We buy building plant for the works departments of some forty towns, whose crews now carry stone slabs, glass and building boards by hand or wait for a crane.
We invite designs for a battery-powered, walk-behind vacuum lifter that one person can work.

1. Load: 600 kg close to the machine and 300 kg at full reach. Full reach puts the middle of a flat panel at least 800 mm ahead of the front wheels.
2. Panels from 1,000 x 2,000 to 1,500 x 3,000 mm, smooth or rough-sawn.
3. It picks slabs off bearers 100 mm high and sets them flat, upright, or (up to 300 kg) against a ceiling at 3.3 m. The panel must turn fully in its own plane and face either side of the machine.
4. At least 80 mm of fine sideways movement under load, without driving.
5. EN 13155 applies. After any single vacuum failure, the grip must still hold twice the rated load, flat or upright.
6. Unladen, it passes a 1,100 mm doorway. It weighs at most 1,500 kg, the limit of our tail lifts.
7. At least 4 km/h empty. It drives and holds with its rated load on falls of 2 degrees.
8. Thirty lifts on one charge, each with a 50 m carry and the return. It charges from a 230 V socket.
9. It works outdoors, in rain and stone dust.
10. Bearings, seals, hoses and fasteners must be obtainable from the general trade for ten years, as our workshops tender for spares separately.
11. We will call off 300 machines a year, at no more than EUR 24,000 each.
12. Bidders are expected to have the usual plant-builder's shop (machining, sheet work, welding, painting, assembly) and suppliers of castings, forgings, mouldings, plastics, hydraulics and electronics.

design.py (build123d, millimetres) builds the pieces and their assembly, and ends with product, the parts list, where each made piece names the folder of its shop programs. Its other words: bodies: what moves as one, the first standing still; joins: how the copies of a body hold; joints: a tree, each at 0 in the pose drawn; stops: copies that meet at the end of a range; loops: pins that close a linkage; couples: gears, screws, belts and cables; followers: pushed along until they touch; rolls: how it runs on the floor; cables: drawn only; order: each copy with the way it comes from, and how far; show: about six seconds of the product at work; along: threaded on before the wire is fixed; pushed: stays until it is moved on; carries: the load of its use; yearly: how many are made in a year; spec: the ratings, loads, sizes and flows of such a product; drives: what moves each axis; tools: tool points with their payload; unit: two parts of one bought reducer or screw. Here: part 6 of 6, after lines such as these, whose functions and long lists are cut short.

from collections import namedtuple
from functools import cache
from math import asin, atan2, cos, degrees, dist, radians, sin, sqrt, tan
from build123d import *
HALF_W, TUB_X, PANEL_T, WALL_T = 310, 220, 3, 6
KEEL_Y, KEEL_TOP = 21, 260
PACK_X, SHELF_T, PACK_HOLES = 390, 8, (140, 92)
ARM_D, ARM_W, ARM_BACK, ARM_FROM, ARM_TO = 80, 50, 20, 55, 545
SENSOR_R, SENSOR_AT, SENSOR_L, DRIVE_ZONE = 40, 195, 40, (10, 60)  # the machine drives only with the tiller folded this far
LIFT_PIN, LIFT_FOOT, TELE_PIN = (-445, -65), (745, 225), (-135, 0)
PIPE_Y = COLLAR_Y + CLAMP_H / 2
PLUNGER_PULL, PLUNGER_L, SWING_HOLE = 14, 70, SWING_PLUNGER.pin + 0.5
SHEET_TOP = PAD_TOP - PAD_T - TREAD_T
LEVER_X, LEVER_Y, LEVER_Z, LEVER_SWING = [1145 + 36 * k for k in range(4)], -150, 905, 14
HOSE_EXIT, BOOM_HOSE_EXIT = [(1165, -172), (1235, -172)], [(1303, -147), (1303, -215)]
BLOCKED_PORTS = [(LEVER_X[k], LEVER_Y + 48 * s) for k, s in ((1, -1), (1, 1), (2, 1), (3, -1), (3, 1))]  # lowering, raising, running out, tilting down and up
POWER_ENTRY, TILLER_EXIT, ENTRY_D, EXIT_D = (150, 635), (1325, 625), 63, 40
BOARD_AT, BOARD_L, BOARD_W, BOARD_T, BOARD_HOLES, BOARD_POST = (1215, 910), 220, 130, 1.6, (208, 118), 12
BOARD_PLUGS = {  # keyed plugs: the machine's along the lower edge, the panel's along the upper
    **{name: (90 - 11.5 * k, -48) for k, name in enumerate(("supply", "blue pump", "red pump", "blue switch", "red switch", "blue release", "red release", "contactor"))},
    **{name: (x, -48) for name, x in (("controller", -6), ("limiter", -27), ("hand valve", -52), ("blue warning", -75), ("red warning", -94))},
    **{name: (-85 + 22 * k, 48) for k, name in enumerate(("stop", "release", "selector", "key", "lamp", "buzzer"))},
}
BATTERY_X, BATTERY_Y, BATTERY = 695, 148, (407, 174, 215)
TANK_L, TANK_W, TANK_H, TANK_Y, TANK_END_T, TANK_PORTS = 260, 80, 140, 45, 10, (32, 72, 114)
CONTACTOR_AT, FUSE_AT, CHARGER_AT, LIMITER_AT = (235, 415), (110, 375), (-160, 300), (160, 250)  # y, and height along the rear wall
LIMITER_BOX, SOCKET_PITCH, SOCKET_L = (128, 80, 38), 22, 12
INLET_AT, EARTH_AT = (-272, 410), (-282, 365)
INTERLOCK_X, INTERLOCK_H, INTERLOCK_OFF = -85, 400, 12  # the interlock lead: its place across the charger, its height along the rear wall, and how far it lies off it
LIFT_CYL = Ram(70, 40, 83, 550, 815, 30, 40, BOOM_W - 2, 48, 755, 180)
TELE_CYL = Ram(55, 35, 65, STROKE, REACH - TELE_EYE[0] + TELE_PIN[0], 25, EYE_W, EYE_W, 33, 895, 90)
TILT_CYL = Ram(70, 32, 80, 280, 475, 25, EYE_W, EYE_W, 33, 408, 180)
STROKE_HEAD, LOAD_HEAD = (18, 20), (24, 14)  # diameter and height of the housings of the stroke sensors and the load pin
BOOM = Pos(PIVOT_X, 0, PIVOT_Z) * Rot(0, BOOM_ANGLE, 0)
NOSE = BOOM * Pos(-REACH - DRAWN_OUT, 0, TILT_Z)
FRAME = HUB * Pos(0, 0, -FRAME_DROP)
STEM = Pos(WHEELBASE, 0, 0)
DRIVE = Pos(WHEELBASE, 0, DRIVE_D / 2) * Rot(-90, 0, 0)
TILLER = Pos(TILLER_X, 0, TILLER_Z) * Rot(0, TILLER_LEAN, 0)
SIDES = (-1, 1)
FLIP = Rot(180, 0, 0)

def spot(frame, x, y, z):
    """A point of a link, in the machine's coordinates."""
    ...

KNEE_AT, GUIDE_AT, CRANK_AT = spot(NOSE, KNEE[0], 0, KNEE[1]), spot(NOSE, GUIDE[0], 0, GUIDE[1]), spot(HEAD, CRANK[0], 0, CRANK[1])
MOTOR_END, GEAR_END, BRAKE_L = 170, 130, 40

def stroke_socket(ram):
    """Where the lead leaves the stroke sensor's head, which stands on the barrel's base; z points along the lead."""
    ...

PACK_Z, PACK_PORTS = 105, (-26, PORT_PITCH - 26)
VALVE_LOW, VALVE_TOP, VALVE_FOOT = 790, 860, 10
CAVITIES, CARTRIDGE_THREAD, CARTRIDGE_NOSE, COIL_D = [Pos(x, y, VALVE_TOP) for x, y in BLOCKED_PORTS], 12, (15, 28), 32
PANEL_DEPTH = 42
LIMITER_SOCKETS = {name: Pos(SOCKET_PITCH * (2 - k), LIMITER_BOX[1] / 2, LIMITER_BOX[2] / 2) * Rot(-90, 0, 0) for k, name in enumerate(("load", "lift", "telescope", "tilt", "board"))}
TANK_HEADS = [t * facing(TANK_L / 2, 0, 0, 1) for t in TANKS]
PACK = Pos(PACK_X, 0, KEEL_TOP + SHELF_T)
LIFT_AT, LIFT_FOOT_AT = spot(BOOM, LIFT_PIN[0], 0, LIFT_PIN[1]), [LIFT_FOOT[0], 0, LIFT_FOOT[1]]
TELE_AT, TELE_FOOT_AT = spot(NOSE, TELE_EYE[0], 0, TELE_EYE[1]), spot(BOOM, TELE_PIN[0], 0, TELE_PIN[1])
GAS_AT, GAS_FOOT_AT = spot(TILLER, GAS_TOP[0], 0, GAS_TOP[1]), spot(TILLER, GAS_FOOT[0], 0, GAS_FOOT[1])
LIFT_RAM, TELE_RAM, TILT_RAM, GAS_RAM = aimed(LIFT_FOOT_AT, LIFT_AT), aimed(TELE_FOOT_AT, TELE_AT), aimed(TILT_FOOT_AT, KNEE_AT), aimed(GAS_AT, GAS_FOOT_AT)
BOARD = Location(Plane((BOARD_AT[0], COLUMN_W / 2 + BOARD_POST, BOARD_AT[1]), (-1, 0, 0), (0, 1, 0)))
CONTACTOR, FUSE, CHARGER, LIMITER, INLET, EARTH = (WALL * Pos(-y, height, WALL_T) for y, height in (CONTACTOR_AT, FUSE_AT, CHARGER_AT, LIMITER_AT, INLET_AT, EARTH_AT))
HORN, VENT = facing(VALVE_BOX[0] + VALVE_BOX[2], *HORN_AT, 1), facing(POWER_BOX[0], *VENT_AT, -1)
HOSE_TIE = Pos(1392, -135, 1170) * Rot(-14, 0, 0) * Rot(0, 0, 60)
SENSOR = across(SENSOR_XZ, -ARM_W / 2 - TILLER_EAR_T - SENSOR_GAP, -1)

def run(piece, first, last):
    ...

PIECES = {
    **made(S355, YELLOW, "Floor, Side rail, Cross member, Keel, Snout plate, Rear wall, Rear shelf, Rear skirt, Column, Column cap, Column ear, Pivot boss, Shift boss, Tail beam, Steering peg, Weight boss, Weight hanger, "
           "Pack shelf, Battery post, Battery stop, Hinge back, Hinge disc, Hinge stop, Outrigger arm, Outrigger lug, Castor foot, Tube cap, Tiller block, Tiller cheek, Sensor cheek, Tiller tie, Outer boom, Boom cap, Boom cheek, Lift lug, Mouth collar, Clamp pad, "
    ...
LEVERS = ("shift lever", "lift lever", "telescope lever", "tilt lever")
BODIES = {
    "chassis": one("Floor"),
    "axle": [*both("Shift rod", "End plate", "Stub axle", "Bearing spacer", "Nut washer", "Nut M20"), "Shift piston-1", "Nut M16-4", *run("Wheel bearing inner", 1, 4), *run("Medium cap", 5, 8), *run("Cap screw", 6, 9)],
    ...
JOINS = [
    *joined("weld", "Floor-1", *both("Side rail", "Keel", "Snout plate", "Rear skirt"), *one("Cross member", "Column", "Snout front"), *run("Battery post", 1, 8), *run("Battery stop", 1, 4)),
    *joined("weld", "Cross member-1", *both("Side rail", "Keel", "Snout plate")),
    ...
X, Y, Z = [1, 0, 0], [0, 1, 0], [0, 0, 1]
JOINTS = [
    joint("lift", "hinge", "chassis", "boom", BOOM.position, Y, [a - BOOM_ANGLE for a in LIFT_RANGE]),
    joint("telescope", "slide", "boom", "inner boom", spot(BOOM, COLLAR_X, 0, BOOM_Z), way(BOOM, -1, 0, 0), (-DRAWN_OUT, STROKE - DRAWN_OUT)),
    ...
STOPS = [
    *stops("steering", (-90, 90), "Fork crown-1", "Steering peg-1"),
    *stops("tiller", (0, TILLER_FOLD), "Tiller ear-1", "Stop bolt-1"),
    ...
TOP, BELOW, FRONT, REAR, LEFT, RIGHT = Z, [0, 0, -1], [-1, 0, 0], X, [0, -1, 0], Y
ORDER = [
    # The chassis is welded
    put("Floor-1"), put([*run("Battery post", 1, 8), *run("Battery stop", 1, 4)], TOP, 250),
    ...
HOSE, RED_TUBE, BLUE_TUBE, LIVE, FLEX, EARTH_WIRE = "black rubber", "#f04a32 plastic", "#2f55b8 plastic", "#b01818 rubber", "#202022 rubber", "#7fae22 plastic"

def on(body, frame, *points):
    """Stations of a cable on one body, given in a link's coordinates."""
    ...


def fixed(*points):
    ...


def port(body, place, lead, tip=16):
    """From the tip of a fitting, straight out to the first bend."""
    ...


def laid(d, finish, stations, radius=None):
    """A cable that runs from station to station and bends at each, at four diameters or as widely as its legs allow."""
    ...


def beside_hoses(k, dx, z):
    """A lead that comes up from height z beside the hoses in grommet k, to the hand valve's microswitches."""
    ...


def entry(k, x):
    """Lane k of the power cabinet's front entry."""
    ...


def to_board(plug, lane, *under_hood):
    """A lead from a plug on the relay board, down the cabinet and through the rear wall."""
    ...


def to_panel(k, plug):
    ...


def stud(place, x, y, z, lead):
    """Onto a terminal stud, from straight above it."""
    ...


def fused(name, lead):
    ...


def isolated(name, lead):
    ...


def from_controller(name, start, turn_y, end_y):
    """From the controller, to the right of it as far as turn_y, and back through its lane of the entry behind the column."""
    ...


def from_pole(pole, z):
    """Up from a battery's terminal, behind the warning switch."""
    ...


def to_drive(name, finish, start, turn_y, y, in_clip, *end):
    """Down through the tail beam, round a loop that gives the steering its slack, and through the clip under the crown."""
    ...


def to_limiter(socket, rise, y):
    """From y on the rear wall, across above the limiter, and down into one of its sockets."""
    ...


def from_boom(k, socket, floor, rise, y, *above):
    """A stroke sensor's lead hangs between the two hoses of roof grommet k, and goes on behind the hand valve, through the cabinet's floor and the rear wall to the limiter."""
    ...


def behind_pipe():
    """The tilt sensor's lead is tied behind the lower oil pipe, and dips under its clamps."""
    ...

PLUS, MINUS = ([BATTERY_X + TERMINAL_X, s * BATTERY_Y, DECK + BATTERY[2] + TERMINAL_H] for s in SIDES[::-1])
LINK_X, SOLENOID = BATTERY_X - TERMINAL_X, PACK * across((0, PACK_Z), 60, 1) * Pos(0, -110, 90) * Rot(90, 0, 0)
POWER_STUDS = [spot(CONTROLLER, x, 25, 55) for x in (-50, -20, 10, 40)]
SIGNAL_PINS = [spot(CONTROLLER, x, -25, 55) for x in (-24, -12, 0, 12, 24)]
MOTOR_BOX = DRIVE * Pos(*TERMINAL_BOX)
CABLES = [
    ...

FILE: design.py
    # Power
    laid(10, LIVE, fixed(*[(LINK_X, s * BATTERY_Y, z) for s, z in ((-1, PLUS[2]), (-1, 470), (1, 470), (1, PLUS[2]))])),
    laid(10, LIVE, fixed(*from_pole(PLUS, 545), *fused("battery", 45))),
    laid(10, LIVE, fixed(*fused("main", 85)[::-1], *stud(CONTACTOR, 13, 20, 60, 50))),
    laid(10, LIVE, [*fixed(*stud(CONTACTOR, -13, 20, 60, 70)[::-1], (700, 240, 585), (PACK_X, 150, 565)), *on("chassis", SOLENOID, (0, 0, 0))]),
    laid(10, LIVE, fixed(*stud(CONTACTOR, -13, 20, 60, 45)[::-1], entry(2, 950), entry(2, POWER_STUDS[0][0]), (POWER_STUDS[0][0], 165, POWER_STUDS[0][2]), POWER_STUDS[0])),
    laid(10, FLEX, fixed(*from_pole(MINUS, 580), *isolated("battery", 110))),
    laid(10, FLEX, fixed(*isolated("loads", 150)[::-1], (600, 100, 545), (PACK_X + 90, 230, 545), (PACK_X + 20, 230, 500), (PACK_X + 10, 230, PACK.position.Z + PACK_Z + 63))),
    laid(10, FLEX, fixed(*isolated("loads", 35)[::-1], entry(3, 1010), entry(3, POWER_STUDS[1][0]), (POWER_STUDS[1][0], 165, POWER_STUDS[1][2]), POWER_STUDS[1])),
    laid(5, LIVE, fixed(*stud(CHARGER, -70, 35, 62, 25)[::-1], (940, -55, 530), *fused("charger", 62))),
    laid(5, FLEX, fixed(*stud(CHARGER, -40, 35, 62, 25)[::-1], (MINUS[0] + 24, MINUS[1] - 12, 510), (MINUS[0] + 4, MINUS[1] - 4, MINUS[2]))),
    laid(7, FLEX, on("chassis", INLET, (0, 0, PANEL_DEPTH - WALL_T), (0, 0, 75), (-50, -5, 75), (-50, -10, 25), (-50, CHARGER_AT[1] + 55 - INLET_AT[1], 25))),
    laid(3, EARTH_WIRE, [*on("chassis", INLET, (6, -3, PANEL_DEPTH - WALL_T), (6, -3, 55), (6, -30, 50)), *on("chassis", EARTH, (-14, 0, 22), (-14, 0, 2))]),
    *[to_drive(f"motor {k + 1}", finish, POWER_STUDS[2 + k], 185, 4 * s, (4 * s, 301), (1384 + 4 * s, 4 * s, 301), (1384 + 4 * s, -92, 301), (1384 + 4 * s, -92, 243),
               *[spot(MOTOR_BOX, *p) for p in ((-40 - 5 * s, -72, 0), (-40 - 5 * s, 10 * s, 0), (0, 10 * s, 0))]) for k, (s, finish) in enumerate(zip(SIDES, (LIVE, FLEX)))],
    # Control
    to_drive("brake", FLEX, SIGNAL_PINS[4], 170, 11, (0, 294), (1370, 0, 294), (1370, 90, 294), (1370, 90, 236), *[spot(DRIVE, *p) for p in ((-80, -80, GEAR_END + 25), (-44, -44, GEAR_END + 25))]),
    laid(7, FLEX, [*from_controller("tiller", SIGNAL_PINS[3], 210, 0), *fixed((1362, 0, 830), (1420, 0, 845)), *on("tiller", TILLER, (-110, 0, 20), (-38, 0, 60), (-38, 0, ARM_TO + 18))]),
    laid(4, FLEX, [*from_controller("sensor", SIGNAL_PINS[2], 200, -12), *fixed((1358, -12, 830), (1420, -12, 830)), *on("fork", STEM, (10, -12, 760), (50, -95, 740)), *port("fork", SENSOR, 24, SENSOR_L)[::-1]]),
    laid(4, FLEX, [*from_controller("horn", SIGNAL_PINS[1], 220, -25), *fixed((TILLER_EXIT[0], -70, 605), *[(HOSE_EXIT[1][0] + 14, HOSE_EXIT[1][1] - 9, z) for z in (605, 680)]), *port("chassis", HORN * FLIP, 35, PANEL_DEPTH)[::-1]]),
    to_board("supply", 4, entry(4, 1000), *fused("control", 30)),
    laid(3, FLEX, fixed(spot(BOARD, BOARD_PLUGS["supply"][0] + 3, BOARD_PLUGS["supply"][1] + 4, BOARD_T), spot(BOARD, BOARD_PLUGS["supply"][0] + 3, BOARD_PLUGS["supply"][1] + 4, 75), (POWER_STUDS[1][0], 135, POWER_STUDS[1][2] - 25), POWER_STUDS[1])),
    to_board("contactor", 11, entry(11, 1010), spot(CONTACTOR, 55, -10, 30), spot(CONTACTOR, 24, -10, 30)),
    laid(4, FLEX, fixed(*[spot(CHARGER, INTERLOCK_X, y, INTERLOCK_OFF) for y in (55, INTERLOCK_H - CHARGER_AT[1])], spot(CONTACTOR, 24, INTERLOCK_H - CONTACTOR_AT[1], INTERLOCK_OFF))),
    laid(5, FLEX, fixed(spot(BOARD, *BOARD_PLUGS["controller"], BOARD_T), spot(BOARD, *BOARD_PLUGS["controller"], 90), (SIGNAL_PINS[0][0], 150, SIGNAL_PINS[0][2]), SIGNAL_PINS[0])),
    *[to_panel(k, plug) for k, plug in enumerate(("key", "selector", "lamp", "stop", "release", "buzzer"))],
    to_board("limiter", 14, entry(14, 1000), *[p for _, p in port("chassis", LIMITER * LIMITER_SOCKETS["board"], 45, SOCKET_L)[::-1]]),
    laid(4, FLEX, [*fixed((LIFT_FOOT[0] - LOAD_HEAD[0] / 2, KEEL_Y + 27, LIFT_FOOT[1]), (690, KEEL_Y + 27, LIFT_FOOT[1]), (690, 44, 330), (690, 44, 400), (690, 54, 432), (930, 54, 432)), *to_limiter("load", 16, 54)]),
    laid(4, FLEX, [*port("lift barrel", LIFT_RAM * stroke_socket(LIFT_CYL), 26, STROKE_HEAD[0] / 2), *fixed((680, -35, 340), (680, 0, 400), (680, 48, 440), (930, 48, 440)), *to_limiter("lift", 23, 48)]),
    from_boom(0, "telescope", (1244, -165), 30, 16, *port("telescope barrel", TELE_RAM * stroke_socket(TELE_CYL), 78, STROKE_HEAD[0] / 2), *on("boom", BOOM, (-130, -88, -36), (-60, -90, 4)), *fixed((1396, -96, 1238), (1393, -103, 1070))),
    from_boom(1, "tilt", (1250, -161), 37, 24, *port("tilt barrel", TILT_RAM * stroke_socket(TILT_CYL), 100, STROKE_HEAD[0] / 2), *on("inner boom", NOSE, (490, -105, 215), (620, -92, 104)), *behind_pipe(),
              *on("boom", BOOM, (-25, -70, 152), (56, -PIPE_Y, 154), (68, -PIPE_Y - 22, 70)), *on("chassis", HOSE_TIE, (0, 0, 0), (0, 0, -75))),
    *[laid(4, FLEX, fixed((x, y + s * COIL_D / 2, VALVE_TOP + 30), (x, LEVER_Y - s * 20, VALVE_TOP + 30))) for x, y in BLOCKED_PORTS for s in [1 if y < LEVER_Y else -1]],
    to_board("hand valve", 15, entry(15, 1020), (1005, HOSE_EXIT[0][1], 590), *beside_hoses(0, -16, 590)),
    laid(5, FLEX, [*fixed(*beside_hoses(1, 16, 549)[::-1], (650, HOSE_EXIT[1][1], 549), (PACK_X + 70, 125, 540)), *on("chassis", SOLENOID, (0, -22, 40), (0, -22, 0))]),
]

product = {
    "name": "Mobile vacuum slab lifter, 600 kg",
    "yearly": 300,
    "pieces": PIECES,
    "bodies": BODIES,
    "joins": JOINS,
    "joints": JOINTS,
    "stops": STOPS,
    "loops": [
        {"between": ["lift rod", "boom"], "at": LIFT_AT, "axis": Y},
        {"between": ["telescope rod", "inner boom"], "at": TELE_AT, "axis": Y},
        {"between": ["push links", "guide links"], "at": KNEE_AT, "axis": Y},
        {"between": ["tilt rod", "guide links"], "at": KNEE_AT, "axis": Y},
        {"between": ["gas rod", "fork"], "at": GAS_FOOT_AT, "axis": Y},
    ],
    "couples": [{"follows": "drive rotor", "drive": "travel", "ratio": 25, "between": ["Drive rotor-1", "Drive hub-1"], "unit": True}],
    "followers": [{"joint": "stop dog", "between": ["Stop dog-1", "Hub disc-1"], "pushed": True}],
    # Rated at 16 MPa and peak at the relief valve's 18, less 5 % for the seals; speeds at 6 l/min, the side shift's throttled by the orifices in its ports.
    # Lift and tilt are given on the lever that they have under their worst load, 430 and 114; it falls to 349 and 66 at the ends, where the load is less
    # The telescope pushes at 9.5 MPa at most, which leaves a factor of 2.8 against buckling at full stroke.
    # The brake of a cylinder is its load-holding valve
    # Only the rear wheel brakes, so the machine is for floors that slope 3 degrees at most.
    "drives": [
        {"joint": "lift", "by": ["Lift barrel-1", "Lift rod-1"], "rated": 25000, "peak": 28000, "speed": 3.5, "brake": True},
        {"joint": "telescope", "by": ["Telescope barrel-1", "Telescope rod-1"], "rated": 19000, "peak": 21400, "speed": 42, "brake": True},
        {"joint": "tilt", "by": ["Tilt barrel-1", "Tilt rod-1"], "rated": 5250, "peak": 5900, "speed": 12, "brake": True},
        {"joint": "side shift", "by": ["Shift barrel-1", "Shift piston-1"], "rated": 11500, "peak": 13000, "speed": 25},
        {"joint": "travel", "by": ["Drive motor-1", "Drive rotor-1"], "rated": 172, "peak": 290, "speed": 528, "brake": True},
    ],
    "carries": [{"on": run("Pad plate", 1, 6), "newtons": 5900}],
    "tools": [{"on": "Centre plate-1", "at": spot(FRAME, 0, 0, SHEET_TOP), "payload_kg": 600}],  # 600 with the boom drawn in, 300 with it out
    "rolls": {"along": FRONT, "wheels": [["left wheel", "Front tyre-1"], ["right wheel", "Front tyre-2"], ["travel", "Drive tyre-1"]], "driven_by": "travel"},
    "cables": CABLES,
    "order": ORDER,
    "show": [
        {"move": {"tiller": 30}, "seconds": 0.4},
        {"move": {"lift": 18, "tilt": -5, "telescope": -350, "travel": -200, "lift lever": LEVER_SWING, "telescope lever": -LEVER_SWING}, "seconds": 1.4},
        {"move": {"lift": 25, "tilt": 65, "telescope": 0, "turn lock": PLUNGER_PULL, "swing lock": PLUNGER_PULL, "steering": 30, "telescope lever": LEVER_SWING, "tilt lever": LEVER_SWING}, "seconds": 1.4},
        {"move": {"rotation": 90, "swing": 30, "side shift": 40, **dict.fromkeys(LEVERS, 0), "shift lever": LEVER_SWING}, "seconds": 1.4},
        {"move": {"swing": 0, "side shift": 0, "steering": 0, "tiller": 0, "shift lever": 0}, "seconds": 0.7},
        {"move": {"lift": 62, "tilt": 118, "telescope": 90, "turn lock": 0, "swing lock": 0}, "seconds": 1.4},
    ],
    "spec": {"grams": 1400000, "volts": 24, "watts": 3800,
             "flows": [{"of": "air", "bar": 0.9, "in": spot(head, 0, TANK_PORTS[2], TANK_END_T + 50), "out": spot(head, 0, TANK_PORTS[1], TANK_END_T + 36), "bore": 6} for head in TANK_HEADS]},
}
